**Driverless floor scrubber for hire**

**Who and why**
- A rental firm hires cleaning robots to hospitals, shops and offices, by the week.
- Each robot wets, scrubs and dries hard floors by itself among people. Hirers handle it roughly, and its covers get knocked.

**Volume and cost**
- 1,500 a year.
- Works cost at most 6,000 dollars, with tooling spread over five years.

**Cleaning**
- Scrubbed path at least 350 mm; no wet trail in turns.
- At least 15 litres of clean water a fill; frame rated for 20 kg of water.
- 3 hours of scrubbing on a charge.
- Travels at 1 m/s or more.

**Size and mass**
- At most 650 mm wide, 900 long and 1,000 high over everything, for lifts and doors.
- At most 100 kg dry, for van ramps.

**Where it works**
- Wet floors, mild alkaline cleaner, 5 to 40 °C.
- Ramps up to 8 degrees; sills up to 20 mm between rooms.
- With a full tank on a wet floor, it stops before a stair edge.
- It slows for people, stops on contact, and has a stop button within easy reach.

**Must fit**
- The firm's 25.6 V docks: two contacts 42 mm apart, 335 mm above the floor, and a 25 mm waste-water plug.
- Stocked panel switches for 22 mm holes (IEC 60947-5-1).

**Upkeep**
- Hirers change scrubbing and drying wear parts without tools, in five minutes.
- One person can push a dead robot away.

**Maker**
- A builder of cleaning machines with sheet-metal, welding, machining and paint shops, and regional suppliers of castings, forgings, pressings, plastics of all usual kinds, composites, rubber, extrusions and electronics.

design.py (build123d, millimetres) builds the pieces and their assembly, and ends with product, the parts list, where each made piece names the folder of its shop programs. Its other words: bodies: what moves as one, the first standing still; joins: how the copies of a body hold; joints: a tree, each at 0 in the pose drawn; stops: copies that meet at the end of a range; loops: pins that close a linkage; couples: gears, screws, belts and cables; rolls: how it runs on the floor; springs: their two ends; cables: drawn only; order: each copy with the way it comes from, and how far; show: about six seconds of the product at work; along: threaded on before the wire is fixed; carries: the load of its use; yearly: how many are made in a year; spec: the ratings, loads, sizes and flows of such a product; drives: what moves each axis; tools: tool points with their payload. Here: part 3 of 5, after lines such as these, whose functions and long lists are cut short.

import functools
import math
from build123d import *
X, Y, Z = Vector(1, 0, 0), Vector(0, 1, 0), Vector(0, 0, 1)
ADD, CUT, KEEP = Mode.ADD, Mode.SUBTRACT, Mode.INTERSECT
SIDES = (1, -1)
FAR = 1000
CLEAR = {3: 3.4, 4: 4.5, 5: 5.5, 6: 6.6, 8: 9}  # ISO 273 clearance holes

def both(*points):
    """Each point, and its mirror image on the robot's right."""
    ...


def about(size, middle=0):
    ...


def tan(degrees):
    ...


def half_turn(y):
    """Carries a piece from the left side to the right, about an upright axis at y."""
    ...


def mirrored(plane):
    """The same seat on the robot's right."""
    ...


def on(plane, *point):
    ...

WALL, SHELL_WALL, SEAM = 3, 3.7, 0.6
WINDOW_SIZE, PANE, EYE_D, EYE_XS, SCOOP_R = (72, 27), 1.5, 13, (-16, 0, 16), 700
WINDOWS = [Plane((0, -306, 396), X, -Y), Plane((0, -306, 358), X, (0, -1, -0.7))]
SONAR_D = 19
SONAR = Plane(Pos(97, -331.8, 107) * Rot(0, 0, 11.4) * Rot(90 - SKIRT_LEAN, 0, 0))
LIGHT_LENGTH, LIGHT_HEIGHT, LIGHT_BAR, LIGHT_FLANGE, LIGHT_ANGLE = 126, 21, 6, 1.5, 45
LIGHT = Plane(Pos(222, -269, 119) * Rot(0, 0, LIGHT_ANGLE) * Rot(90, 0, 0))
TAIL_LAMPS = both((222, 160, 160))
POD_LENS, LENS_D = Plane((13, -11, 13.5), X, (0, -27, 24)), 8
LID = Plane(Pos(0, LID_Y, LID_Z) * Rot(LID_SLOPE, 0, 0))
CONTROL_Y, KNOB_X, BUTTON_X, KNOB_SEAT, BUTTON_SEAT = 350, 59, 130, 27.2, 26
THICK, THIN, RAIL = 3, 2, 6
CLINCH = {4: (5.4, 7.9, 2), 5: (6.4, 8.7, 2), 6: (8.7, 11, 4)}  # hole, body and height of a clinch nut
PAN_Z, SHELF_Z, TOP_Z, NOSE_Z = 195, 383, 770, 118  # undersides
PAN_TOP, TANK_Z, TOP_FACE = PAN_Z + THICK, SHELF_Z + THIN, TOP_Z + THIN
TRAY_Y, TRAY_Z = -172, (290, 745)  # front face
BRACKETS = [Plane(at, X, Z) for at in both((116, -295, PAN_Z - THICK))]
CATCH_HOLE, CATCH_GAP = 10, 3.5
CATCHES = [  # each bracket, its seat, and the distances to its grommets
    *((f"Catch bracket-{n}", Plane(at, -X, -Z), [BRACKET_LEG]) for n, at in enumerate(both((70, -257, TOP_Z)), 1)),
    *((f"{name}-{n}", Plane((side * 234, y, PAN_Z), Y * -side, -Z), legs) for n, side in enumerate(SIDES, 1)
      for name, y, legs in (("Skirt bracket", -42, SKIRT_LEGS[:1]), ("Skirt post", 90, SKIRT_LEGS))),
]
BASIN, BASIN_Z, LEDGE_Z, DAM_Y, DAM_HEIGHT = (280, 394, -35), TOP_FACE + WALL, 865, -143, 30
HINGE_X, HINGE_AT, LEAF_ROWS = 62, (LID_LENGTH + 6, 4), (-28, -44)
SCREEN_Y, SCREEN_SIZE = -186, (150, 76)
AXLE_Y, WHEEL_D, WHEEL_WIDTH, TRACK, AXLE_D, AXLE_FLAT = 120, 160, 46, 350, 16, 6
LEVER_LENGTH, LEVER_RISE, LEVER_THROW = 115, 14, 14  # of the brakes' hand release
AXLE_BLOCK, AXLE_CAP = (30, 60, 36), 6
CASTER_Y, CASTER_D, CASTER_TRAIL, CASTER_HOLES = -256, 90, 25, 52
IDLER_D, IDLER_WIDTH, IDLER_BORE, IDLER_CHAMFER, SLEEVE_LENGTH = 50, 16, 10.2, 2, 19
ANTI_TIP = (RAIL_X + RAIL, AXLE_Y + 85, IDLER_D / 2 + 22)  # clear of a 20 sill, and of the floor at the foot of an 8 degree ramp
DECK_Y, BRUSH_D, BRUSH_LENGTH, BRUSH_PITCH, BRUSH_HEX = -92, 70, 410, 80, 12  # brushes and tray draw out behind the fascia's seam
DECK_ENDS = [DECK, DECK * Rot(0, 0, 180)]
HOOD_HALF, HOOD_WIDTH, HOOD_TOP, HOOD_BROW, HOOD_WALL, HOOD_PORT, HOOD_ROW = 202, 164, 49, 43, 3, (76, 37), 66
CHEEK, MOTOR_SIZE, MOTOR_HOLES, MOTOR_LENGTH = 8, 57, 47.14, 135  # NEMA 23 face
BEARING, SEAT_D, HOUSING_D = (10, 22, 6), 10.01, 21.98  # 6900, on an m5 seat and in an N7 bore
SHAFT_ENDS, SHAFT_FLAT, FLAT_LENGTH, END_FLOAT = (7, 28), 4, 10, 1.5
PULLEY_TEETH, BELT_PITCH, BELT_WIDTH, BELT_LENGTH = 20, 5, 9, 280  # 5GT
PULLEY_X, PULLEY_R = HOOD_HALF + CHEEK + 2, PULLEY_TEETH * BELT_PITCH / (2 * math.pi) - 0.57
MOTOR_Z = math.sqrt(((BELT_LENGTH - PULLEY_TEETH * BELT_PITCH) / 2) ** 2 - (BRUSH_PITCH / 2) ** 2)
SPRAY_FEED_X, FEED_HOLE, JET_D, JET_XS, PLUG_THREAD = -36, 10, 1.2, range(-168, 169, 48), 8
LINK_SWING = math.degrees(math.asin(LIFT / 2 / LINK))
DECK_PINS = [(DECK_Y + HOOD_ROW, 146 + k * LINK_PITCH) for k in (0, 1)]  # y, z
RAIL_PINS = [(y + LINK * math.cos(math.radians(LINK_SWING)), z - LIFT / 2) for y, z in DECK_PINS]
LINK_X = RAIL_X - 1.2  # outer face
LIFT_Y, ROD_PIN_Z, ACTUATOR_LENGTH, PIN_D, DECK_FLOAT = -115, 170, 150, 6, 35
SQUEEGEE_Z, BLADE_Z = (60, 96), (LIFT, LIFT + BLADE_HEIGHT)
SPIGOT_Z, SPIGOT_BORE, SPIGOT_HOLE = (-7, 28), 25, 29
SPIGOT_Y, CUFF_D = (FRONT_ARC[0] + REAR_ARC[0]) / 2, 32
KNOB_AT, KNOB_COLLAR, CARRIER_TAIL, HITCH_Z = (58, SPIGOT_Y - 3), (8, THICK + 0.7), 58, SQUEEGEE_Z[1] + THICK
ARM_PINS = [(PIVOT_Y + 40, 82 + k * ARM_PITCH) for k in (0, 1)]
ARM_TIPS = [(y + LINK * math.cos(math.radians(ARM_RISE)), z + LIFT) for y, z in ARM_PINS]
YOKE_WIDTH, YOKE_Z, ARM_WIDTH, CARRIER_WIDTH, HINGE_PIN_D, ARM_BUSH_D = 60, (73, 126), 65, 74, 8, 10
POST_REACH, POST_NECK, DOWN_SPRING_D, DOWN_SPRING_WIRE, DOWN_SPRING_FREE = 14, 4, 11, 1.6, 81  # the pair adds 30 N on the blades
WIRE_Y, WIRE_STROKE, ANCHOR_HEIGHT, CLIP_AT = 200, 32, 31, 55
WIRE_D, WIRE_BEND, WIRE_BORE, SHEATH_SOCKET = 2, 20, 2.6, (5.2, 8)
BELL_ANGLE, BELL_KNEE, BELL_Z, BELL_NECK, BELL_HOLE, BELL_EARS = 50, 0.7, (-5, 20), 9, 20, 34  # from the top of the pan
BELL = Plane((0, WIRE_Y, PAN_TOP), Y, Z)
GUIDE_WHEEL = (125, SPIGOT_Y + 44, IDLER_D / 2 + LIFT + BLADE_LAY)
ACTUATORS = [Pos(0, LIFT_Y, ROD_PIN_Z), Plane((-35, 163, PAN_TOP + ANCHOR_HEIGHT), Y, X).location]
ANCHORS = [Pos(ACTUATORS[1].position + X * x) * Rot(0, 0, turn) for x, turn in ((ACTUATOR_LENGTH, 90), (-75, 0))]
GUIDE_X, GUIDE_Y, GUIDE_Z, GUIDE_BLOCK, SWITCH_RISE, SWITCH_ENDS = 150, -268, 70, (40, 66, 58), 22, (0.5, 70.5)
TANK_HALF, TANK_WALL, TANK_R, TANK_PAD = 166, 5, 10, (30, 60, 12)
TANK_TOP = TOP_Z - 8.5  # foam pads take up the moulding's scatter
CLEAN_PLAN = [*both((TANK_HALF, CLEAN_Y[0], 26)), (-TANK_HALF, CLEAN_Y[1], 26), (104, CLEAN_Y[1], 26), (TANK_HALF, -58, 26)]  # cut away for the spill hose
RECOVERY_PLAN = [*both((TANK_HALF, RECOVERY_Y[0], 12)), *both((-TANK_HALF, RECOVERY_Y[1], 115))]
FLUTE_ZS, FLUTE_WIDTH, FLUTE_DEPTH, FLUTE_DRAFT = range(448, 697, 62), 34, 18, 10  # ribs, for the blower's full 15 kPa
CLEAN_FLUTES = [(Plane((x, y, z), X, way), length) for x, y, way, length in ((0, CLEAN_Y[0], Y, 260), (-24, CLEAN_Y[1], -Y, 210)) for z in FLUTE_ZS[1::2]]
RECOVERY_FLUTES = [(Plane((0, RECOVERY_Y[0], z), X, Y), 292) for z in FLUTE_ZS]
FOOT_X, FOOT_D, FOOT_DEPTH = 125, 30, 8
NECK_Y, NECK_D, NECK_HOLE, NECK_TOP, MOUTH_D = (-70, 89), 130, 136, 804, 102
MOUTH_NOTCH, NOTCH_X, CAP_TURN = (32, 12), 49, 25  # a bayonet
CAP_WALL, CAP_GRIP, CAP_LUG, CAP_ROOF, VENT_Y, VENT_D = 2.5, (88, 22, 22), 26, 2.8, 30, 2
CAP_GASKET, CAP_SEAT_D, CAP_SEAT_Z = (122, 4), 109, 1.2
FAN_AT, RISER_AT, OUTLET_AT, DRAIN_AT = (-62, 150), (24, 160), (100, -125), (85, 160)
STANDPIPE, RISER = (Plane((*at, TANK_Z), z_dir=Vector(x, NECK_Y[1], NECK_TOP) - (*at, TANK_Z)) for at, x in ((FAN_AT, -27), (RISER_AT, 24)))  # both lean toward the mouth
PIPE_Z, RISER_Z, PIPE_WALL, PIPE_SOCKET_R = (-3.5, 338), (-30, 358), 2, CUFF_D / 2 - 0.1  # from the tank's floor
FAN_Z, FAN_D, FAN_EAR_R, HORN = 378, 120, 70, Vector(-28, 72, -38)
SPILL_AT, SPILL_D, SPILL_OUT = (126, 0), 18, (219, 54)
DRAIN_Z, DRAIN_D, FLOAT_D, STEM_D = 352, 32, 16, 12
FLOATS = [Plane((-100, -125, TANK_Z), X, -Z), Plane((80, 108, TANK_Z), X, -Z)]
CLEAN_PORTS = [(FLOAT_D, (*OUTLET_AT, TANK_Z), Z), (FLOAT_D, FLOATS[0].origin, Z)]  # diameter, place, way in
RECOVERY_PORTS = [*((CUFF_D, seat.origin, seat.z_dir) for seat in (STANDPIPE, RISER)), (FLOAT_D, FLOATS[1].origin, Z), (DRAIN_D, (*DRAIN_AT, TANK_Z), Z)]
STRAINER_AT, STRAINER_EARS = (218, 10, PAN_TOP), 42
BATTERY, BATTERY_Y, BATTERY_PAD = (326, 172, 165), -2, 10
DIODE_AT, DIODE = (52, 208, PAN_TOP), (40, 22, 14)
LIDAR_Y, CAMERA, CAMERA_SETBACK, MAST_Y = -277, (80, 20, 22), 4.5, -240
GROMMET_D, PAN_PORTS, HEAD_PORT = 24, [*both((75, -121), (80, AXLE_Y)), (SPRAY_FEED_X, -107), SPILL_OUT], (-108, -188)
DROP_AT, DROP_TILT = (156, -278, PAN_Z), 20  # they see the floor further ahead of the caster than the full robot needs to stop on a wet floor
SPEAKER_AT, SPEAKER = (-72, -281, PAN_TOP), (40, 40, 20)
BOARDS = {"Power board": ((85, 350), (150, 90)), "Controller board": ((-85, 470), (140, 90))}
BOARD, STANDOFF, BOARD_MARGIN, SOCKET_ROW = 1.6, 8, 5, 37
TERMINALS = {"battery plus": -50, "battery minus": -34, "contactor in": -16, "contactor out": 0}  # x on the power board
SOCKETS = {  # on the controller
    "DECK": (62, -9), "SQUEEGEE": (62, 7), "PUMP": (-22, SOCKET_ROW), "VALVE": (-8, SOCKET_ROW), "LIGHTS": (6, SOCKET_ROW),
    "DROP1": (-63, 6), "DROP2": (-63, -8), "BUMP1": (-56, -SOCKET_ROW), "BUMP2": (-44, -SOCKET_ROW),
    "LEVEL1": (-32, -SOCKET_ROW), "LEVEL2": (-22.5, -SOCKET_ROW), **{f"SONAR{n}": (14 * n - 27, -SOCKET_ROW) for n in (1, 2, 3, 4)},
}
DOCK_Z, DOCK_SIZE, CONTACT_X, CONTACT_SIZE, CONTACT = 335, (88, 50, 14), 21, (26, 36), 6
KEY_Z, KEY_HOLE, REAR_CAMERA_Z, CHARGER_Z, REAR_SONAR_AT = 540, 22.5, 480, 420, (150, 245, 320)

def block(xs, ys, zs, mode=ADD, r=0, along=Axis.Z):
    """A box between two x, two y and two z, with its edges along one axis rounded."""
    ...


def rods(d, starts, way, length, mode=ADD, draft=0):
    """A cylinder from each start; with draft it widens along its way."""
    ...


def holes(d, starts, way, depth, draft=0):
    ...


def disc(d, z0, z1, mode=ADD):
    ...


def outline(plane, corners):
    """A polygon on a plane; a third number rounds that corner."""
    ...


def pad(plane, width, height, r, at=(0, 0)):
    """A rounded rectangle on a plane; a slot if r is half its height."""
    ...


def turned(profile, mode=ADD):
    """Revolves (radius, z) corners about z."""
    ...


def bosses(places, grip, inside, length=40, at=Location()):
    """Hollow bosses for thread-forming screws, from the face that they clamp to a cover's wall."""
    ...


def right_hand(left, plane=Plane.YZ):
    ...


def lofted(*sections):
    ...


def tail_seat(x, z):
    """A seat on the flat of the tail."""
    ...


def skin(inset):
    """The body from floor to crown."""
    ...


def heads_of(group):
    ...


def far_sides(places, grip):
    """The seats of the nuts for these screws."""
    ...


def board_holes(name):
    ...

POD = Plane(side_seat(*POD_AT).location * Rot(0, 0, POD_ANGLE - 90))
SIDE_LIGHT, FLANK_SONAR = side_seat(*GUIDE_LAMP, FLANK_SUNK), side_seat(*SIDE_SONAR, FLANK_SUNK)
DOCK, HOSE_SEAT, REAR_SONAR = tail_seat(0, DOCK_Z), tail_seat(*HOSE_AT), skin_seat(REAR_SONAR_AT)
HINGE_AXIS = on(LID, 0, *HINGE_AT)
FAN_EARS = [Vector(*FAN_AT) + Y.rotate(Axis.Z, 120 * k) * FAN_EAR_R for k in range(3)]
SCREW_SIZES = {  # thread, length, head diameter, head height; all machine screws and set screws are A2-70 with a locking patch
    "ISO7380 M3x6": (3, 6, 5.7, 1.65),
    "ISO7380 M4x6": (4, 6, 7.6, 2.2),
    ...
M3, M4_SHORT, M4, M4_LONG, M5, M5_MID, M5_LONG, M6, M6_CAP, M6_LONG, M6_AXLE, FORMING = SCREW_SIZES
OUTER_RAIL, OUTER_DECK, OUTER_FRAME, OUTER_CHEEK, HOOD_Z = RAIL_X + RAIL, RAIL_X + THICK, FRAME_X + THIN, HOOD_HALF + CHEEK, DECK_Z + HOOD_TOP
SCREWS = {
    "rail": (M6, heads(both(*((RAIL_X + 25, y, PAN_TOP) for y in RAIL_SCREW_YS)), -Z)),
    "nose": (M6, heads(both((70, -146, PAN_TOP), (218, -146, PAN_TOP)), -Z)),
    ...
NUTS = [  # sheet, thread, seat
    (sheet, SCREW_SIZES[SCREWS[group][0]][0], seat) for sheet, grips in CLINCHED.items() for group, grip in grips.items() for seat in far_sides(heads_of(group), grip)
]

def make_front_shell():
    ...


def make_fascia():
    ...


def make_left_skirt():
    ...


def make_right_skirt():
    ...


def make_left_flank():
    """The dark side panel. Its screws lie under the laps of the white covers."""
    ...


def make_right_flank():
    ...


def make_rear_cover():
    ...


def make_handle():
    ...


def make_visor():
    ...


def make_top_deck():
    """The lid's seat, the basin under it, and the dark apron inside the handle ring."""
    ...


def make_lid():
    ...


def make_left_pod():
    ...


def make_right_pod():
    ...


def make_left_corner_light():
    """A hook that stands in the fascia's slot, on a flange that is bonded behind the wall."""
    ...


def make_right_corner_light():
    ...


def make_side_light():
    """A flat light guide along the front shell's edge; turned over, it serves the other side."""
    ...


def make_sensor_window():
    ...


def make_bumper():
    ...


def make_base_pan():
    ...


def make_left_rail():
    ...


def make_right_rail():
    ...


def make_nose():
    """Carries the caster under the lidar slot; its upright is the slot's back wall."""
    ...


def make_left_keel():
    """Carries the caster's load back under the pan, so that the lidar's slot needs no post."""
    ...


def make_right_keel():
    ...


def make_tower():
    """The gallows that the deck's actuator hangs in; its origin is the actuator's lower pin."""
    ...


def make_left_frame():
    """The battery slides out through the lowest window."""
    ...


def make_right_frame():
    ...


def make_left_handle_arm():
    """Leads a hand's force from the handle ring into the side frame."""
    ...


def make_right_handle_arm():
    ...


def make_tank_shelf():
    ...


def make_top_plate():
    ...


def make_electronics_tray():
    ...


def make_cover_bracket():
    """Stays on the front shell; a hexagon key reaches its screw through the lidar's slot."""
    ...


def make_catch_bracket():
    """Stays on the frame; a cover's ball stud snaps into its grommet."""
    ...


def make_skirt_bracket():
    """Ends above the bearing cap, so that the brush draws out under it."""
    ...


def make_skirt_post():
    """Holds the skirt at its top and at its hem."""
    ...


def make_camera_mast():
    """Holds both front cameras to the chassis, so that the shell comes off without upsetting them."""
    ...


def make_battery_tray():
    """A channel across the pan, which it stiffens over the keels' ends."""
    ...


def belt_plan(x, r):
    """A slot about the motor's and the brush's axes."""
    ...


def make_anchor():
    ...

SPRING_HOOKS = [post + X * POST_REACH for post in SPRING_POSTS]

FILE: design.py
DOWN_SPRING_LENGTH = round((SPRING_HOOKS[1] - SPRING_HOOKS[0]).length - POST_NECK - 0.6, 1)


def make_down_spring():
    """Hooked across the arms, from the yoke's foot to the carrier's head."""
    with BuildPart() as spring:
        disc(DOWN_SPRING_D, 0, DOWN_SPRING_LENGTH)
        disc(DOWN_SPRING_D - 2 * DOWN_SPRING_WIRE, 0, DOWN_SPRING_LENGTH, CUT)
    return spring.part


# ---- Tanks and dock contacts
def flute(seat, length, inset):
    """A level rib, sunk into a tank's wall."""
    sections = [pad(seat.offset(depth), length + 2 * more, FLUTE_WIDTH + 2 * more, 14 + more)
                for depth in (-1, FLUTE_DEPTH + inset) for more in [inset - depth * tan(FLUTE_DRAFT)]]
    with BuildPart() as groove:
        add(lofted(*sections))
        fillet(groove.faces().sort_by(Axis(seat.origin, seat.z_dir))[-1].edges(), 4 + inset)
    return groove.part


def tank_skin(corners, flutes, neck_y, inset):
    """Parted through its neck and its two feet, which locate it in the shelf."""
    floor, roof = TANK_Z + inset, TANK_TOP - inset
    with BuildPart() as body:
        with BuildSketch(Plane.XY.offset(floor)):
            add(outline(Plane.XY, corners))
            if inset:
                offset(amount=-inset)
        extrude(amount=roof - floor)
        fillet(body.faces().filter_by(Plane.XY).edges(), TANK_R - inset)
        add([flute(seat, length, inset) for seat, length in flutes], mode=CUT)
        fillet([edge for wall in body.faces().filter_by(Plane.XZ) for mouth in wall.inner_wires() for edge in mouth.edges()], 7 - inset)
        rods(NECK_D - 2 * inset, [(0, neck_y, roof)], Z, NECK_TOP - TANK_TOP)
        rods(FOOT_D - 2 * inset, both((FOOT_X, neck_y, floor)), -Z, FOOT_DEPTH)
        ends = body.faces().filter_by(Plane.XY).group_by(Axis.Z)
        fillet((ends[0] + ends[-1]).edges(), 6 - inset)
        if inset:
            fillet([edge for face in body.faces().filter_by(Plane.XY) for root in face.inner_wires() for edge in root.edges()], inset)
    return body.part


def tank(corners, flutes, neck_y, ports):
    with BuildPart() as shell:
        add(tank_skin(corners, flutes, neck_y, 0))
        add(tank_skin(corners, flutes, neck_y, TANK_WALL), mode=CUT)
        for d, at, way in [(MOUTH_D, (0, neck_y, NECK_TOP), -Z), *ports]:
            holes(d, [Vector(at) - way * TANK_WALL], way, 3 * TANK_WALL)
        extrude([pad(Plane(at, Y, Z), *MOUTH_NOTCH, FAR) for at in both((NOTCH_X, neck_y, NECK_TOP))], -TANK_WALL, mode=CUT)
    return shell.part


def make_clean_tank():
    return tank(CLEAN_PLAN, CLEAN_FLUTES, NECK_Y[0], CLEAN_PORTS)


def make_recovery_tank():
    return tank(RECOVERY_PLAN, RECOVERY_FLUTES, NECK_Y[1], RECOVERY_PORTS)


def pipe(low, high):
    with BuildPart() as tube:
        disc(CUFF_D, 0, high - low)
        disc(CUFF_D - 2 * PIPE_WALL, 0, high - low, CUT)
    return tube.part


def make_standpipe():
    """Leads the air down to just above the fan's eye."""
    return pipe(*PIPE_Z)


def make_riser():
    """Leads the dirty water in above the highest level."""
    return pipe(*RISER_Z)


def cap_bar(inset):
    length, width, height = CAP_GRIP
    top = CAP_ROOF + CAP_WALL - inset
    with BuildPart() as bar:
        add(lofted(*(pad(Plane.XY.offset(z), length - 2 * less, width - 2 * less, 8 - less) for z, less in ((top, inset), (top + height, inset + 1)))))
        fillet(bar.faces().sort_by(Axis.Z)[-1].edges(), 4 - inset)
    return bar.part


def make_recovery_cap():
    """Its two lugs drop through the mouth's notches, and ramp under its rim up to their stops; that presses a foam ring on the neck's top, at z = 0."""
    rim, seat, plug, top, under = NECK_D / 2, CAP_SEAT_D / 2, MOUTH_D / 2 - 0.5, CAP_ROOF + CAP_WALL, -TANK_WALL
    (lead, stop), low = about(CAP_LUG), under - 3.5
    with BuildPart() as lug:
        extrude(outline(Plane.YZ, [(lead, low), (stop, low), (stop, -1), (stop - 3, -1), (stop - 3, under), (0, under), (lead, under - 2)]), seat)
        disc(CAP_SEAT_D, low, 0, KEEP)
        disc(2 * plug - 1, low, 0, CUT)
    with BuildPart() as cap:
        turned([(0, top), (rim - 0.1, top, 1), (rim, CAP_ROOF), (seat, CAP_ROOF), (seat, CAP_SEAT_Z), (plug, CAP_SEAT_Z), (plug - 0.2, low), (plug - 2.2, low),
                (plug - 2.4, CAP_ROOF), (0, CAP_ROOF)])
        add(cap_bar(0))
        add(cap_bar(CAP_WALL), mode=CUT)
        with PolarLocations(0, 2):
            add(lug.part)
    return cap.part


def make_fill_cap():
    with BuildPart() as cap:
        add(make_recovery_cap())
        holes(VENT_D, [(0, VENT_Y, CAP_ROOF)], Z, CAP_WALL)
    return cap.part


def dock_skin(inset):
    width, height, depth = DOCK_SIZE
    return lofted(*(pad(Plane.XY.offset(z), width - 2 * less, height - 2 * less, 6 - less) for z, less in ((0, inset), (depth - inset, inset + 0.5))))


def make_dock_block():
    depth = DOCK_SIZE[2]
    with BuildPart() as insulator:
        add(dock_skin(0))
        add(dock_skin(WALL), mode=CUT)
        bosses(heads_of("dock"), WALL, dock_skin(WALL / 2), at=DOCK.location)
        holes(CLEAR[4], both(*((CONTACT_X, y, depth) for y in about(22))), -Z, WALL)
        holes(10, both((CONTACT_X, 0, depth)), -Z, WALL)
    return insulator.part


def make_dock_contact():
    with BuildPart() as contact:
        block(*map(about, CONTACT_SIZE), (0, CONTACT), r=3)
        holes(4, [(0, y, 0) for y in (0, *about(22))], Z, CONTACT)
    return contact.part


def circuit_board(name):
    with BuildPart() as board:
        block(*map(about, BOARDS[name][1]), (0, BOARD))
        holes(3.2, board_holes(name), Z, BOARD)
    return board.part


def make_power_board():
    return circuit_board("Power board")


def make_controller_board():
    return circuit_board("Controller board")


def stack(*steps, bore=0):
    """Round steps (diameter, from, to) on the z axis."""
    with BuildPart() as part:
        for step in steps:
            disc(*step)
        if bore:
            disc(bore, -FAR, FAR, CUT)
    return part.part


def hexagon(across_flats, z0, z1, mode=ADD):
    with BuildSketch(Plane.XY.offset(z0)) as sketch:
        RegularPolygon(across_flats / 2, 6, major_radius=False)
    extrude(sketch.sketch, z1 - z0, mode=mode)


def make_screw(kind):
    d, length, head, height = SCREW_SIZES[kind]
    point, tip = (3.4, 0.4) if kind == FORMING else (0.12 * d, 0.38 * d)
    crown = [(head / 2, height - 0.5), (head / 2 - 0.5, height)] if kind == M6_CAP else [(head / 2, 0.2 * height), (0.42 * head, 0.6 * height), (0.27 * head, height)]
    with BuildPart() as screw:
        turned([(0, -length), (tip, -length), (d / 2, point - length), (d / 2, 0), (head / 2, 0), *crown, (0, height)])
        hexagon(0.6 * d, 0.4 * height, height, CUT)
    return screw.part


def make_clevis_pin(d, grip):
    groove = d - 2 if d > 6 else d - 1
    return stack((d + 4, -2, 0), (d - 0.05, 0, grip), (groove, grip, grip + 0.75), (d - 0.05, grip + 0.75, grip + 2.5))


def make_clip(groove):
    with BuildPart() as clip:
        add(stack((groove + 6, 0, 0.7), bore=groove))
        block((0, 10), about(0.84 * groove), (0, 1), CUT)
    return clip.part


def brake_key(first, last, r, mode=ADD):
    """A sector of the hub's collar, between two angles from the top."""
    section = outline(Plane.XZ.rotated((0, 0, 90 + first)), [(11, AXLE_BLOCK[0] + 0.4), (r, AXLE_BLOCK[0] + 0.4), (r, AXLE_BLOCK[0] + 3.1), (11, AXLE_BLOCK[0] + 3.1)])
    revolve(section, Axis.Z, last - first, mode=mode)


def make_hub_stator():
    """z runs outward from the rail."""
    inner = TRACK / 2 - WHEEL_WIDTH / 2 - OUTER_RAIL
    with BuildPart() as stator:
        add(stack((AXLE_D - 0.04, 1, AXLE_BLOCK[0]), (24, AXLE_BLOCK[0], inner + 8), (36, AXLE_BLOCK[0] + 3.1, inner + 1), (100, inner + 8, inner + 36)))
        block(about(20), (-AXLE_FLAT, -20), (0, AXLE_BLOCK[0]), CUT)
        brake_key(-10, 10, 16)
    return stator.part

def make_left_brake_lever():
    """Pressed down under the tail's hem, its cam ring holds the brake open, and the robot can be pushed."""
    z = AXLE_BLOCK[0] + 0.5
    with BuildPart() as arm:
        disc(44, z, z + 2.5)
        block((0, LEVER_LENGTH), about(16), (z, z + 2.5))
        block((LEVER_LENGTH - 22, LEVER_LENGTH), (5.5, 8), (z - 18, z))
    with BuildPart() as lever:
        add(Rot(0, 0, LEVER_RISE) * arm.part)
        disc(24.1, z, z + 2.5, CUT)
        brake_key(-10, 10 + LEVER_THROW, 16.2, CUT)
    return lever.part


def make_right_brake_lever():
    return right_hand(make_left_brake_lever())


def make_hub_wheel():
    r, (inner, outer) = WHEEL_D / 2, about(WHEEL_WIDTH, TRACK / 2 - OUTER_RAIL)
    with BuildPart() as wheel:
        turned([(12.05, inner + 2), (60, inner + 2), (62, inner), (r, inner, 7), (r, outer, 7), (62, outer), (60, outer - 3), (24, outer - 3), (20, outer), (0, outer),
                (0, inner + 36.2), (50.5, inner + 36.2), (50.5, inner + 7.8), (12.05, inner + 7.8)])
        for z in about(14, (inner + outer) / 2):
            turned([(r - 2, z - 1), (r + 1, z - 1), (r + 1, z + 1), (r - 2, z + 1)], CUT)
    return wheel.part


def make_caster_plate():
    with BuildPart() as plate:
        block(about(70), about(70), (-3, 0), r=8)
        add(stack((20, -12, -3), (36, -16, -12)))
        holes(CLEAR[6], both(*((CASTER_HOLES / 2, y, 0) for y in about(CASTER_HOLES))), -Z, 3)
    return plate.part


def make_caster_fork():
    hub = CASTER_D / 2 - NOSE_Z
    with BuildPart() as fork:
        disc(54, -24, -3.2)
        for x in (15, -18):
            extrude(outline(Plane.YZ.offset(x), [(-20, -22), (CASTER_TRAIL - 10, hub - 9, 6), (CASTER_TRAIL + 12, hub - 9, 6), (20, -22)]), 3)
        rods(10, [(-20, CASTER_TRAIL, hub)], X, 40)
        add(stack((20.1, -12, 0), (36.4, -16.2, -11.8)), mode=CUT)
    return fork.part


def make_caster_wheel():
    with BuildPart() as wheel:
        turned([(5.05, -14.8), (10, -14.8), (12, -12.5), (CASTER_D / 2, -12.5, 6), (CASTER_D / 2, 12.5, 6), (12, 12.5), (10, 14.8), (5.05, 14.8)])
    return wheel.part


def make_brush():
    with BuildPart() as brush:
        with BuildSketch():
            Circle(18)
            with PolarLocations(BRUSH_D / 4, 14):
                Rectangle(BRUSH_D / 2, 5)
            Circle(BRUSH_D / 2, mode=KEEP)
            RegularPolygon(BRUSH_HEX / 2 + 0.08, 6, major_radius=False, mode=CUT)
        extrude(amount=BRUSH_LENGTH / 2, both=True)
    return brush.part


def make_brush_motor():
    """The shaft points along +z from the gearhead's face at z = 0."""
    with BuildPart() as motor:
        block(about(MOTOR_SIZE), about(MOTOR_SIZE), (-8, 0), r=4)
        add(stack((38.1, 0, 1.6), (52, -40, 0), (MOTOR_SIZE - 1, -MOTOR_LENGTH, -40)))
        disc(BEARING[0] + 0.1, -80, 2, CUT)
        disc(30.5, -70.2, -19.8, CUT)
        holes(4, [(x, y, 0) for x in about(MOTOR_HOLES) for y in about(MOTOR_HOLES)], -Z, 8)
    return motor.part


def make_brush_rotor():
    with BuildPart() as rotor:
        add(stack((BEARING[0], -79, SHAFT_ENDS[1]), (30, -70, -20)))
        block(about(12), (SHAFT_FLAT, 6), (SHAFT_ENDS[1] - FLAT_LENGTH, SHAFT_ENDS[1]), CUT)
    return rotor.part


def make_pulley():
    with BuildPart() as pulley:
        with BuildSketch():
            Circle(PULLEY_R)
            with PolarLocations(PULLEY_R - 0.5, PULLEY_TEETH):
                Circle(1.5, mode=CUT)
        extrude(amount=BELT_WIDTH + 2)
        add(stack((2 * PULLEY_R + 4, 0, 0.8), (2 * PULLEY_R + 4, 10.2, 11), (20, 11, 18)))
        disc(BEARING[0], 0, 18, CUT)
        holes(4, [(0, 0, 14.5)], Y, 20)
    return pulley.part


def make_belt():
    with BuildPart() as belt:
        extrude(belt_plan(PULLEY_X + 1, PULLEY_R + 1.9), BELT_WIDTH, dir=X)
        extrude(belt_plan(PULLEY_X + 1, PULLEY_R + 0.02), BELT_WIDTH, dir=X, mode=CUT)
    return belt.part


def clevis(z, way, throat):
    """A fork round the pin at z, open along a way."""
    block(about(THICK + 0.4), about(30), (z - throat * way, z + 20 * way), CUT)
    holes(PIN_D, [(-10, 0, z)], X, 20)


def make_actuator():
    """The origin is the pin of the retracted rod."""
    top = ACTUATOR_LENGTH
    with BuildPart() as actuator:
        add(stack((20, 16, top - 34), (14, top - 34, top + 7)))
        block((-14, 40), about(28), (top - 36, top - 12), r=12)
        rods(26, [(26, 0, top - 36)], -Z, 48)
        disc(14.1, 0, 100.2, CUT)
        clevis(top, 1, 11)
    return actuator.part


def make_actuator_rod():
    with BuildPart() as rod:
        disc(14, -7, 100)
        clevis(0, -1, DECK_FLOAT + 9)
    return rod.part


def make_wire_eye(pin):
    """A round thimble; the wire is looped in its groove and swaged."""
    return stack((pin + 8, -1.5, -1), (pin + 4, -1, 1), (pin + 8, 1, 1.5), bore=pin + 0.1)


def make_tube_clip():
    with BuildPart() as clip:
        block(about(28), (-ANCHOR_HEIGHT, 0), about(14))
        disc(28, -7, 7)
        block(about(56), (-ANCHOR_HEIGHT, 3 - ANCHOR_HEIGHT), about(14))
        disc(20.1, -7, 7, CUT)
        holes(CLEAR[5], [(x, -ANCHOR_HEIGHT, 0) for x in about(42)], Y, 3)
    return clip.part


def make_star_knob():
    """Its collar bottoms on the wheel bracket, so that only the wave washer grips the carrier, however hard it is turned."""
    d, height = KNOB_COLLAR
    with BuildPart() as knob:
        with BuildSketch(Plane.XY.offset(12)):
            Circle(16)
            with PolarLocations(19, 6):
                Circle(6, mode=CUT)
        extrude(amount=11)
        add(stack((d, 0, height), (16, height, 12)))
        disc(6, 0, 20, CUT)
    return knob.part


def make_spring_post():
    """Its shoulder bears at z = 0; the spring's hook lies round its neck."""
    with BuildPart() as post:
        add(stack((4, -4, 0), (POST_NECK, 0, POST_REACH + 6), (7, POST_REACH + 6, POST_REACH + 8)))
        hexagon(8, 0, POST_REACH - 6)
    return post.part


def make_fan():
    """A bypass blower: its eye is at z = 0, its motor hangs below, and its horn points to the rear."""
    with BuildPart() as fan:
        turned([(0, -20), (18, -20), (18, 0), (FAN_D / 2, 0, 6), (FAN_D / 2, -58, 6), (40, -58), (40, -118, 8), (0, -118)])
        for ear in FAN_EARS:
            at = ear - Vector(*FAN_AT)
            rods(20, [at * 0.93 - Z * 12, at - Z * 12], Z, 2)
            holes(CLEAR[4], [at], -Z, 20)
        rods(30, [HORN], -Y, 52)
        holes(26, [HORN], -Y, 14)
        holes(8, [Y.rotate(Axis.Z, 30 * k) * 24 - Z * 118 for k in range(12)], Z, 4)
    return fan.part


def make_fan_mount():
    with BuildPart() as mount:
        disc(15, -15, 0)
        disc(4, -15, -9, CUT)
        disc(4, -6, 0, CUT)
    return mount.part


def make_exhaust_duct():
    """Leads the damp air from the horn to the slots; it is drawn as the rear cover squeezes it."""
    with BuildPart() as sleeve:
        turned([(15, -10), (29, -10), (29, 40), (23, 40), (23, 4), (15, 0)])
    with BuildPart() as duct:
        add(Plane(Vector(*FAN_AT, FAN_Z) + HORN, X, Y) * sleeve.part)
        add(skin(WALL + 0.1), mode=KEEP)
    return duct.part


def make_nyloc():
    with BuildPart() as nut:
        hexagon(10, 0, 5.2)
        turned([(0, 5.2), (4.7, 5.2), (4, 7), (0, 7)])
        disc(6, 0, 7, CUT)
    return nut.part


def make_ball_stud():
    """Its collar bears on a boss at z = 0."""
    neck = CATCH_GAP + THICK + 2
    with BuildPart() as stud:
        turned([(0, -9), (1.6, -9), (2.1, -8), (2.1, 0), (3, 0), (3, neck), (3.6, neck + 1.5), (3.2, neck + 3.5), (1.6, neck + 5), (0, neck + 5)])
        hexagon(10, 0, 1.5)
    return stud.part


def make_float_cage():
    """It pulls off by its tab, straight out through the tank's mouth."""
    with BuildPart() as cage:
        turned([(PIPE_SOCKET_R, -15), (19, -15), (19, 0), (23, 4), (23, 50), (0, 50), (0, 48), (21, 48), (21, 5), (14, 2), (14, 0), (PIPE_SOCKET_R, 0)])
        block(about(24), about(3), (50, 70), r=1)
        with Locations((0, 0, 26)):
            with PolarLocations(22, 8):
                Box(8, 10, 34, mode=CUT)
    return cage.part


def make_inlet_basket():
    """A hood that turns the dirty water down through a sieve. It pulls off by its tab, and twists open."""
    with BuildPart() as basket:
        turned([(PIPE_SOCKET_R, -30), (27, -30), (27, 30, 12), (0, 30), (0, 28), (25, 28, 10), (25, -28), (18, -28), (18, 2), (14, 2), (14, 0), (PIPE_SOCKET_R, 0)])
        block(about(24), about(3), (30, 50), r=1)
        with Locations((0, 0, -14)):
            with PolarLocations(26, 16):
                Box(5, 4, 24, mode=CUT)
    return basket.part


def make_drain_valve():
    """An elbow, flush with the inside of the tank's floor. It stays shut until the dock's or a hose's plug is pushed in."""
    knee = Vector(0, 0, DRAIN_Z - TANK_Z)
    with BuildPart() as valve:
        disc(DRAIN_D, knee.Z - 17, TANK_WALL)
        rods(DRAIN_D - 1, [knee], Y, 46)
        rods(42, [knee + Y * 46], Y, 46)
        disc(25, knee.Z - 13, TANK_WALL, CUT)
        holes(24, [knee], Y, 66)
        holes(25, [knee + Y * 72], Y, 20)
    return valve.part


def make_strainer():
    """Its head stands on the pan; its bowl unscrews downward behind the left skirt, which shuts its inlet."""
    with BuildPart() as strainer:
        add(stack((26, -58, 0), (30, 0, 34)))
        block(about(14), about(STRAINER_EARS + 12), (0, 3), r=4)
        rods(10, [(0, y, 34) for y in about(16)], Z, 14)
        holes(CLEAR[4], [(0, y, 0) for y in about(STRAINER_EARS)], Z, 3)
    return strainer.part


def make_pump():
    with BuildPart() as pump:
        block(about(124), about(36), (0, 3), r=6)
        block((-48, -4), about(48), (3, 52), r=6, along=Axis.X)
        rods(42, [(-4, 0, 27)], X, 52)
        rods(10, [(-14, 24, 38), (-36, 24, 20)], Y, 8)
        holes(CLEAR[4], [(x, 0, 0) for x in about(112)], Z, 3)
    return pump.part


def make_feed_valve():
    with BuildPart() as valve:
        block(about(36), (-26, 12), (0, 3), r=4)
        block(about(26), about(24), (3, 32), r=3)
        disc(26, 32, 62)
        rods(10, [(-22, 0, 20)], X, 44)
        holes(CLEAR[4], [(x, -20, 0) for x in about(24)], Z, 3)
    return valve.part


def make_battery():
    length, width, height = BATTERY
    with BuildPart() as battery:
        block(about(length), about(width), (0, height))
        fillet(battery.edges(), 4)
        block(about(36, -120), (-width / 2, -width / 2 - 14), about(16, 55))
    return battery.part


def make_unit(width, height, depth):
    """A cased unit with two fixing ears; the larger ones have cooling fins."""
    with BuildPart() as unit:
        block(about(width), about(height), (0, depth), r=3)
        block(about(width + 20), about(14), (0, 2), r=3)
        holes(CLEAR[4], both((width / 2 + 5, 0, 0)), Z, 2)
        if width > 100:
            with Locations((0, 0, depth)):
                with GridLocations(10, 0, 12, 1):
                    Box(6, height, 12, mode=CUT)
    return unit.part


def make_lidar():
    """Hangs head down; z = 0 is the top of the pan."""
    with BuildPart() as lidar:
        turned([(0, -43), (23, -43, 5), (28, -12), (28, 0), (0, 0)])
        block(about(60), about(60), (0, 46), r=6)
        block(about(86), about(16), (0, 3), r=4)
        holes(CLEAR[4], both((37, 0, 0)), Z, 3)
    return lidar.part


def make_depth_camera():
    width, height, depth = CAMERA
    with BuildPart() as camera:
        block(about(width), about(height), (-depth, 0), r=4)
        holes(8, [(x, 0, 0) for x in EYE_XS], -Z, 1)
        for side in SIDES:
            holes(3, [(side * width / 2, 0, -14)], X * -side, 6)
    return camera.part


def make_pod_camera():
    with BuildPart() as camera:
        disc(LENS_D - 0.1, -4, 0.4)
        block(about(24), about(10), (-9, -4), r=2)
    return camera.part


def make_drop_sensor():
    """Hangs under the pan, above the lidar's plane, and looks forward and down through the slot."""
    face = Plane(Pos(0, -16, -7) * Rot(90 + DROP_TILT, 0, 0))
    with BuildPart() as sensor:
        block(about(28), (-24, 16), (-14, 0), r=2)
        split(bisect_by=face, keep=Keep.BOTTOM)
        holes(4, [(x, 0, 0) for x in about(18)], -Z, 10)
        holes(7, [on(face, x, 0, 0) for x in about(11)], -face.z_dir, 1)
    return sensor.part


def make_sonar():
    r = SONAR_D / 2 + 0.2  # the rubber sleeve is tight in its hole
    with BuildPart() as sonar:
        turned([(0, -16), (r, -16), (r, -7), (r + 0.6, -WALL - 0.4), (r, -WALL - 0.4), (r, 0), (13, 0), (12, 1.5), (8, 1.5), (8, 1), (0, 1)])
    return sonar.part


def make_switch_body(collar):
    """A 22 mm panel switch; the panel's face is z = 0."""
    with BuildPart() as switch:
        turned([(0, -16), (11, -16), (11, 0), (collar / 2, 0), (collar / 2 - 1, 2.5), (5.05, 2.5), (5.05, -12), (0, -12)])
        block(about(15), about(15), (-38, -16), r=2)
    return switch.part


def make_stop_cap():
    with BuildPart() as cap:
        turned([(0, -8), (5, -8), (5, 6.5), (14, 6.5), (14, 15, 4), (0, 16)])
    return cap.part


def make_selector_knob():
    with BuildPart() as knob:
        turned([(0, -11.8), (5, -11.8), (5, 2.7), (16, 2.7), (16, 16, 1.5), (0, 16)])
        block(about(1.2), (-15, -6), (15.5, 16), CUT)
    return knob.part


def make_panel_nut(d):
    with BuildPart() as nut:
        hexagon(d + 4, -4, 0)
        disc(d, -4, 0, CUT)
    return nut.part


def make_hinge_foot():
    """The origin lies on the hinge's axis, which runs along x."""
    under = LEDGE_Z - HINGE_AXIS.Z
    with BuildPart() as foot:
        block(about(40), (0, 22), (under, under + 3))
        rods(9, [(-20, 0, 0)], X, 40)
        block(about(20.2), about(11), about(20), CUT)
        rods(5, [(-20, 0, 0)], X, 40)
        holes(CLEAR[4], [(x, 15, under) for x in about(24)], Z, 3)
    return foot.part


def make_hinge_leaf():
    with BuildPart() as leaf:
        block(about(40), (min(LEAF_ROWS) - 7, -6), (0, 3))
        block(about(20), (-6, 0), (0, 3))
        rods(9, [(-10, 0, 0)], X, 20)
        holes(5, [(-10, 0, 0)], X, 20)
        holes(CLEAR[4], [(x, y, 0) for x in about(24) for y in LEAF_ROWS], Z, 3)
    return leaf.part


def make_grommet(d):
    return stack((d + 1.2, -2, 0), (d, 0, THICK), (d + 5, THICK, THICK + 2), bore=d - 4)


def make_led_strip():
    """Lies on the back of a corner light."""
    with BuildPart() as strip:
        extrude(pad(LIGHT.offset(-40), LIGHT_LENGTH, LIGHT_HEIGHT, 2), 50)
        add(skin(WALL + LIGHT_FLANGE), mode=KEEP)
        add(skin(WALL + LIGHT_FLANGE + 2), mode=CUT)
    return strip.part


def make_screen():
    width, height = SCREEN_SIZE
    with BuildPart() as screen:
        block(about(width), about(height), (0, 14), r=5)
        block(about(width + 22), about(16), (0, 3), r=4)
        block(about(width - 16), about(height - 12), (13.5, 14), CUT)
        holes(CLEAR[4], both((width / 2 + 6, 0, 0)), Z, 3)
    return screen.part


# ---- Cables and hoses
FERRULE = Plane(ANCHORS[1].position - X * THICK / 2, z_dir=-X)
CARRIER_EYE = Plane((0, *ARM_TIPS[1]), Y.rotate(Axis.X, 35), X)


def lead(d, *corners, finish="black rubber", first="frame", end="frame", moving=1, bend=0):
    """A cable round its corners on bends of four diameters, or of a wider radius; its first and its last points may ride on other bodies."""
    spots = [Vector(corner) for corner in corners]
    ways = [(b - a).normalized() for a, b in zip(spots, spots[1:])]
    through = [(first, spots[0], ways[0])]
    for k in range(1, len(spots) - 1):
        room = [(spots[k] - spots[j]).length * (0.95 if j in (0, len(spots) - 1) else 0.48) for j in (k - 1, k + 1)]
        back = min(max(4 * d, bend) * tan(ways[k - 1].get_angle(ways[k]) / 2), *room)
        body = end if k >= len(spots) - moving else "frame"
        through += [(body, spots[k] - ways[k - 1] * back, ways[k - 1]), (body, spots[k] + ways[k] * back, ways[k])]
    through.append((end, spots[-1], ways[-1]))
    return {"d": d, "finish": finish, "through": [[body, list(spot), list(way)] for body, spot, way in through]}


def on_tray(d, *corners, finish="black rubber"):
    return lead(d, *((x, TRAY_Y - 17, z) for x, z in corners), finish=finish)


def to_socket(x, y):
    """Up the front of the tray, and into the controller's socket at that place on the board."""
    x, z, _ = Vector(*BOARDS["Controller board"][0]) + Vector(x, y)
    return [(x, -224, 280), (x, -224, z), (x, -188, z)]


def side_leads(side):
    """What both sides have: wheel and brush leads up the left half of the tray, sensor leads to the controller, the safety relay and the computer."""
    def at(*corners):
        return [(side * x, y, z) for x, y, z in corners]

    def flank(socket):
        return [*at((190, -206, 300), (150, -224, 290)), *to_socket(*SOCKETS[socket])]

    n, port = SIDES.index(side) + 1, PAN_PORTS[0]
    nose = at((112, -204, 138), (75, -190, 138), (75, -136, 138), (*port, 184), (*port, 280), (75, -224, 280))
    to_relay = [(10, -228, 300), (10, -228, 650), (45, -215, 655), (45, -215, 678)]
    to_computer = [*at((185, -200, 668), (120, -215, 668)), (-85, -215, 668), (-85, -215, 655)]
    drop = Vector(DROP_AT) + Y * 10
    return [
        lead(9, *at((OUTER_RAIL + 1, AXLE_Y, WHEEL_D / 2), (*PAN_PORTS[2], WHEEL_D / 2), (*PAN_PORTS[2], 246)), (170, AXLE_Y, 246), (170, -135, 264),
             (85 + 20 * side, -238, 264), (85 + 20 * side, -238, 440), (85 + 20 * side, -200, 440)),
        lead(6, (85 + 42 * side, -198, 552), (85 + 42 * side, -226, 552), (85 + 42 * side, -226, 272),
             *at((*port, 272), (*port, 186), (82, -144, 150), (150, -144, 150), (150, DECK_Y - MOTOR_SIZE / 2, 150)), end="deck", moving=2),
        lead(2.5, *at(on(SONAR, 0, 0, -16), (90, -296, 107), (112, -204, 100)), *nose, *to_socket(*SOCKETS[f"SONAR{n}"])),
        lead(2.5, *at((205, -276, 112), (192, -268, 113), (170, -282, 113), (112, -282, 113), (112, -204, 104)), *nose, *to_socket(*SOCKETS["LIGHTS"])),
        lead(2.5, *at((GUIDE_X, GUIDE_Y + SWITCH_ENDS[1], GUIDE_Z + SWITCH_RISE), (GUIDE_X, -184, 92), (122, -184, 94), (112, -204, 98)), *nose, *to_relay),
        lead(2.5, *at(drop, drop + Z * 70, (120, -240, 285)), *to_relay),
        *(lead(2.5, *to_relay[::-1], *to_socket(*SOCKETS[f"{socket}{n}"])) for socket in ("BUMP", "DROP")),
        lead(3, *at(on(FLANK_SONAR, 0, 0, -16), (205, -15, 172), (180, -50, 188), (150, port[1], 188), (*port, 186), (*port, 280), (80, -224, 280)), *to_socket(*SOCKETS[f"SONAR{n + 2}"])),
        lead(3, *at(on(SIDE_LIGHT, 0, 0, -14), (190, -61, 472), (190, -206, 440)), *flank("LIGHTS")),
        lead(3, *at(Vector(TAIL_LAMPS[0]) - Y * 12, (222, 128, 164), (170, 118, 184), (170, port[1], 188), (*port, 186), (*port, 280), (80, -224, 280)), *to_socket(*SOCKETS["LIGHTS"])),
        lead(3, *at(on(POD, *on(POD_LENS, 0, 0, -9)), on(POD, 6, 0, -2), on(POD, 6, 0, -16), (185, -20, 722)), *to_computer),
        lead(3, *at(on(REAR_SONAR, 0, 0, -16), on(REAR_SONAR, 0, 0, -30), (186, 140, 400), (186, 80, 668)), *to_computer),
        {"d": 2, "finish": "black rubber", "through": [["frame", [side * x, y, z], [side * dx, 0, dz]] for x, y, z, dx, dz in PULL_LOOP]},
    ]


PULL_LOOP = [(209, 118, 612, 1, 0.2), (232, 118, 585, 0, -1), (215, 118, 532, -0.6, -1)]  # x, y, z and heading in x, z
RED, HOSE = "red rubber", "blue plastic"


def lid_lead(x, depth, *onward):
    """From a control in the lid, in a slack loop past the hinge, forward through the basin and over its dam."""
    port = [(*HEAD_PORT, 755), (*HEAD_PORT, 812), (-100, 60, 808), (-100, 138, 816)]
    return lead(3, *onward, *port, on(LID, -100, 400, -8), on(LID, x, CONTROL_Y + 34, -16), on(LID, x, CONTROL_Y, depth), end="lid", moving=3)


def harness():
    to_controller = [(-145, -189, 505), (-167, -189, 505), (-167, -189, 755)]
    to_relay = [(70, -189, 702), (70, -189, 755)]
    to_dock = [(53, -189, 387), (53, -216, 387), (53, -216, 256), (171, -135, 256), (171, 112, 256), (140, 200, 256)]
    plus_x, minus_x, in_x, out_x = (BOARDS["Power board"][0][0] + x for x in TERMINALS.values())
    to_fan = [(141, -218, 268), (171, -135, 268), (171, 104, 268), (-10, 104, 275), (-32, 124, 285)]
    plus, minus = ([(x, 225, DOCK_Z), on(DOCK, -x, 0, -8), on(DOCK, -x, 0, DOCK_SIZE[2] - 3)] for x in (CONTACT_X, -CONTACT_X))
    anode, cathode = (Vector(DIODE_AT) + Vector(x, 6, DIODE[2]) for x in (2, 14))
    outlet, inlet = (Vector(STRAINER_AT) + (0, y, 48) for y in about(16))
    sheath = [on(FERRULE, 0, 0, 12), on(FERRULE, 0, 0, 50), (-138, 220, 234), on(BELL, 0, 0, 42), on(BELL, 0, 0, BELL_Z[1] - SHEATH_SOCKET[1])]
    feed_loop = [(-164, -145, 218), (-90, -145, 218), (-90, -145, 300), (*PAN_PORTS[4], 300)]  # pays out as the deck sinks
    return [
        # The squeegee hangs on a Bowden wire, which centres it when raised; the rest of the stroke slackens it for turns.
        lead(5, *sheath),
        lead(WIRE_D, ACTUATORS[1].position - X * 5, *sheath[1:-1], on(BELL, 0, 0, BELL_KNEE), on(CARRIER_EYE, 0, 6, 0),
             finish="steel", first="squeegee rod", end="upper arm", bend=WIRE_BEND),
        lead(7, (-128, -102, 265), (-128, -187, 265), (-128, -187, 311), finish=RED),
        lead(7, (-112, -102, 265), (-112, -189, 265), (minus_x, -189, 265), (minus_x, -189, 313)),
        on_tray(7, (-95, 311), (-95, 280), (plus_x, 280), (plus_x, 313), finish=RED),
        on_tray(7, (-25, 303), (-25, 272), (in_x, 272), (in_x, 313), finish=RED),
        on_tray(7, (-45, 303), (-45, 256), (out_x, 256), (out_x, 313), finish=RED),
        lead(4, (-20, TRAY_Y - 7, 366), (-20, TRAY_Y - 7, 347)),
        on_tray(10, (97, 387), (97, 425)),
        on_tray(3, (36, 678), (36, 640), (8, 640), (8, 505), (20, 505)),
        lead(7, (119, -189, 387), (119, -232, 387), (119, -232, 575), (119, -200, 575)),
        on_tray(4, (31, 387), (31, 402), (-50, 402)),
        on_tray(4, (75, 387), (75, 412), (-30, 412), (-30, 433)),
        on_tray(4, (-120, 398), (-168, 398), (-168, 565), (-150, 565)),
        on_tray(3, (-55, 405), (-55, 418), (-36, 418), (-36, 433)),
        on_tray(3, (-23, 490), (20, 490)),
        on_tray(3, (40, 515), (40, 545)),
        on_tray(3, (-60, 507), (-60, 545)),
        on_tray(3, (30, 678), (30, 650), (-4, 650), (-4, 362), (-30, 362), (-30, 347)),
        on_tray(3, (31, 387), (31, 402), (2, 402), (2, 700), (20, 700)),
        on_tray(3, (-105, 655), (-105, 683)),
        lead(3, (-72, -210, 545), (-72, -210, 528), (-72, -266, 500), (-72, -266, PAN_TOP + SPEAKER[2])),
        lead(7, (141, -189, 387), (141, -218, 387), *to_fan),
        lead(3, (141, -198, 600), (141, -218, 600), *to_fan),
        lead(4, *to_dock, cathode + Z * 44, cathode, finish=RED),
        lead(4, anode, anode + Z * 24, (56, 225, 275), (56, 225, DOCK_Z), *plus, finish=RED),
        lead(7, on(Plane(CHARGER), 0, 0, -16), (8, 212, CHARGER_Z - 2), (50, 238, 396), (54, 232, 290), anode + (-12, -8, 34), anode + (-12, -8, 0)),
        lead(4, *to_dock, (56, 215, 300), (50, 215, DOCK_Z + 16), (0, 220, DOCK_Z + 16), *minus),
        lead(3, (0, 216, KEY_Z), (-70, 216, KEY_Z), (-150, 176, KEY_Z), (-188, 135, 500), (-186, -206, 420), (-186, -206, 275), (-120, -160, 265), (-120, -102, 265)),
        lead(3, on(Plane(REAR_CAMERA), 0, 0, -20), (0, 212, REAR_CAMERA_Z - 2), (-90, 212, 500), (-160, 160, 560), (-185, 128, 640), (-185, -200, 668), (-85, -215, 668), (-85, -215, 655)),
        lead(4, *to_socket(*SOCKETS["DECK"])[::-1], (26, -185, 250), (26, -128, 250), end="deck actuator"),
        lead(4, *to_socket(*SOCKETS["SQUEEGEE"])[::-1], (170, -135, 245), (170, 150, 245), (150, 189, 240), (103, 189, 234)),
        lead(4, (150, -222, 246), (150, -222, 278), (60, -205, 278), *to_socket(*SOCKETS["PUMP"])),
        lead(4, (-110, -222, 260), (-110, -222, 272), *to_socket(*SOCKETS["VALVE"])),
        lead(3, (-100, -125, 368), (-100, -125, 280), *to_socket(*SOCKETS["LEVEL1"])),
        lead(3, on(FLOATS[1], 0, 0, 17), on(FLOATS[1], 0, 0, 50), (170, 108, 290), (170, -135, 280), *to_socket(*SOCKETS["LEVEL2"])),
        lead(5, (0, LIDAR_Y + 30, 228), (0, -222, 228), (0, -222, 575), (-20, -210, 575)),
        *(lead(4, on(window, 0, 0, -CAMERA_SETBACK - CAMERA[2]), (0, -262, 386), (0, -222, 386), (0, -222, z), (-20, -210, z))
          for window, z in zip(WINDOWS, (620, 635))),
        lead(4, (-75, SCREEN_Y - 16, 785), (-88, SCREEN_Y - 14, 802), (*HEAD_PORT, 802), (*HEAD_PORT, 752), (-60, -206, 735), (-60, -206, 655)),
        lid_lead(KNOB_X, KNOB_SEAT - 38, *to_relay),
        lid_lead(-KNOB_X, KNOB_SEAT - 38, *to_controller),
        lid_lead(BUTTON_X, BUTTON_SEAT - 22, *to_relay),
        lid_lead(-BUTTON_X, BUTTON_SEAT - 22, *to_controller),
        *side_leads(1),
        *side_leads(-1),
        lead(8, (*OUTLET_AT, TANK_Z - 22), (*OUTLET_AT, 325), (150, -97, 325), (212, -97, 325), inlet + Z * 75, inlet, finish=HOSE),
        lead(8, outlet, outlet + Z * 50, (214, -97, 296), (125, -97, 296), (101, -140, 236), (101, -190, 236), finish=HOSE),
        lead(8, (79, -190, 218), (79, -158, 218), (18, -158, 218), (18, -222, 218), (-88, -222, 218), finish=HOSE),
        lead(8, (-132, -222, 218), (-164, -222, 218), *feed_loop, (*PAN_PORTS[4], 186), (SPRAY_FEED_X, DECK_Y, HOOD_Z + 32), finish=HOSE, end="deck"),
        lead(SPILL_D, (*SPILL_AT, BASIN_Z - 20), (*SPILL_AT, 540), (196, 0, 455), (200, 30, 340), (*SPILL_OUT, 260), (*SPILL_OUT, 150), finish=HOSE),
        # The suction hose is ribbed, and stretches as the squeegee drops and swings.
        {"d": 38, "finish": "black rubber", "through": [["squeegee", [0, SPIGOT_Y, SQUEEGEE_Z[1] + SPIGOT_Z[1]], list(Z)], ["frame", list(HOSE_SEAT.origin), [0, -0.8, 0.6]],
                                                         ["frame", list(on(RISER, 0, 0, RISER_Z[0])), list(RISER.z_dir)]]},
    ]


# ---- Places
def along_x(side, x, y, z):
    """Stands a round piece at that distance from the middle, its z pointing outward."""
    return Plane((side * x, y, z), Y * side, X * side).location


def pair(seat):
    return [seat.location, mirrored(seat).location]


def copies(piece, places):
    return [place * piece for place in places]


def screw_copies(kind):
    return copies(make_screw(kind), [head for its_kind, group in SCREWS.values() if its_kind == kind for head in group])


def nut_copies(d):
    hole, body, height = CLINCH[d]
    return copies(stack((hole, -0.9, 0), (body, 0, height), bore=d), [seat.location for _, its_d, seat in NUTS if its_d == d])


HUBS = [along_x(side, OUTER_RAIL, AXLE_Y, WHEEL_D / 2) for side in SIDES]
CASTER = Pos(0, CASTER_Y, NOSE_Z)
IDLERS = [along_x(side, *at) for at in (ANTI_TIP, GUIDE_WHEEL) for side in SIDES]
LINKS = [along_x(side, LINK_X - THICK, (y0 + y1) / 2, (z0 + z1) / 2) * Rot(0, 0, -side * LINK_SWING)
         for (y0, z0), (y1, z1) in zip(DECK_PINS, RAIL_PINS) for side in SIDES]
BUSHES = [along_x(side, LINK_X, *pin) for pins in zip(DECK_PINS, RAIL_PINS) for side in SIDES for pin in pins]
BRUSHES = [end * along_x(1, 0, -BRUSH_PITCH / 2, 0) for end in DECK_ENDS]
BEARINGS = [brush * Pos(0, 0, z) for brush in BRUSHES for z in (HOOD_HALF, -OUTER_CHEEK - BEARING[2])]
MOTORS = [end * along_x(1, HOOD_HALF, 0, MOTOR_Z) for end in DECK_ENDS]
PULLEYS = [motor * Pos(0, 0, PULLEY_X - HOOD_HALF) for motor in MOTORS] + [brush * Pos(0, 0, PULLEY_X) for brush in BRUSHES]
SET_SCREWS = [pulley * Plane((0, SHAFT_FLAT + 5, 14.5), z_dir=Y).location for pulley in PULLEYS]
ROD_PINS = [place * along_x(-1, -7.1, 0, z) for place in ACTUATORS for z in (0, ACTUATOR_LENGTH)]
YOKE_PINS = [along_x(1, -ARM_WIDTH / 2 - 1.1, y, z) for y, z in ARM_PINS]
CARRIER_PINS = [along_x(1, -CARRIER_WIDTH / 2 - 0.1, *tip) for tip in ARM_TIPS]
ARM_BUSHES = [along_x(side, ARM_WIDTH / 2, *pin) for pins in zip(ARM_PINS, ARM_TIPS) for pin in pins for side in SIDES]
DOWN_SPRINGS = pair(Plane(sum(SPRING_HOOKS, Vector()) / 2, z_dir=SPRING_HOOKS[1] - SPRING_HOOKS[0]).offset(-DOWN_SPRING_LENGTH / 2))
KNOBS = [Pos(at) for at in both((*KNOB_AT, HITCH_Z))]
GUIDES = [Pos(at) for at in both((GUIDE_X, GUIDE_Y, GUIDE_Z))]
NYLOCS = far_sides(heads_of("caster"), 3 + 2 * THICK) + far_sides(heads_of("guide wheel"), SLEEVE_LENGTH + THICK)

BATTERY_ENDS = [Location(), half_turn(BATTERY_Y)]
NECKS = [Pos(0, y, NECK_TOP) * Rot(0, 0, -CAP_TURN) for y in NECK_Y]
REARWARD = Rot(-90, 0, 0)
STOP_SEAT, KNOB_PLACE = (LID.location * Pos(at) for at in both((KNOB_X, CONTROL_Y, KNOB_SEAT)))
BUTTONS = [LID.location * Pos(at) for at in both((BUTTON_X, CONTROL_Y, BUTTON_SEAT))]
KEY, REAR_CAMERA, CHARGER = (tail_seat(0, z).location for z in (KEY_Z, REAR_CAMERA_Z, CHARGER_Z))

if __name__ == "__main__":
    assembly = Compound(children=[
        make_front_shell(),  # Front shell-1
        make_fascia(),  # Fascia-1
        make_left_skirt(),  # Left skirt-1
        make_right_skirt(),  # Right skirt-1
        make_left_flank(),  # Left flank-1
        make_right_flank(),  # Right flank-1
        make_rear_cover(),  # Rear cover-1
        make_handle(),  # Handle-1
        make_visor(),  # Visor-1
        make_top_deck(),  # Top deck-1
        LID.location * make_lid(),  # Lid-1
        POD.location * make_left_pod(),  # Left pod-1
        mirrored(POD).location * make_right_pod(),  # Right pod-1
        make_left_corner_light(),  # Left corner light-1
        make_right_corner_light(),  # Right corner light-1
        *copies(make_side_light(), [SIDE_LIGHT.location, mirrored(SIDE_LIGHT).offset(WALL).location * Rot(180, 0, 0)]),  # Side light
        *copies(make_sensor_window(), [window.location for window in WINDOWS]),  # Sensor window
        make_bumper(),  # Bumper-1
        make_base_pan(),  # Base pan-1
        make_left_rail(),  # Left rail-1
        make_right_rail(),  # Right rail-1
        make_nose(),  # Nose-1
        make_left_keel(),  # Left keel-1
        make_right_keel(),  # Right keel-1
        ACTUATORS[0] * make_tower(),  # Tower-1
        *copies(make_anchor(), ANCHORS),  # Anchor
        make_left_frame(),  # Left frame-1
        make_right_frame(),  # Right frame-1
        make_left_handle_arm(),  # Left handle arm-1
        make_right_handle_arm(),  # Right handle arm-1
        make_tank_shelf(),  # Tank shelf-1
        make_top_plate(),  # Top plate-1
        make_electronics_tray(),  # Electronics tray-1
        *copies(make_cover_bracket(), [seat.location for seat in BRACKETS]),  # Cover bracket
        *copies(make_catch_bracket(), [seat.location for _, seat, _ in CATCHES[:2]]),  # Catch bracket
        *copies(make_skirt_bracket(), [seat.location for _, seat, _ in CATCHES[2::2]]),  # Skirt bracket
        *copies(make_skirt_post(), [seat.location for _, seat, _ in CATCHES[3::2]]),  # Skirt post
        make_camera_mast(),  # Camera mast-1
        make_battery_tray(),  # Battery tray-1
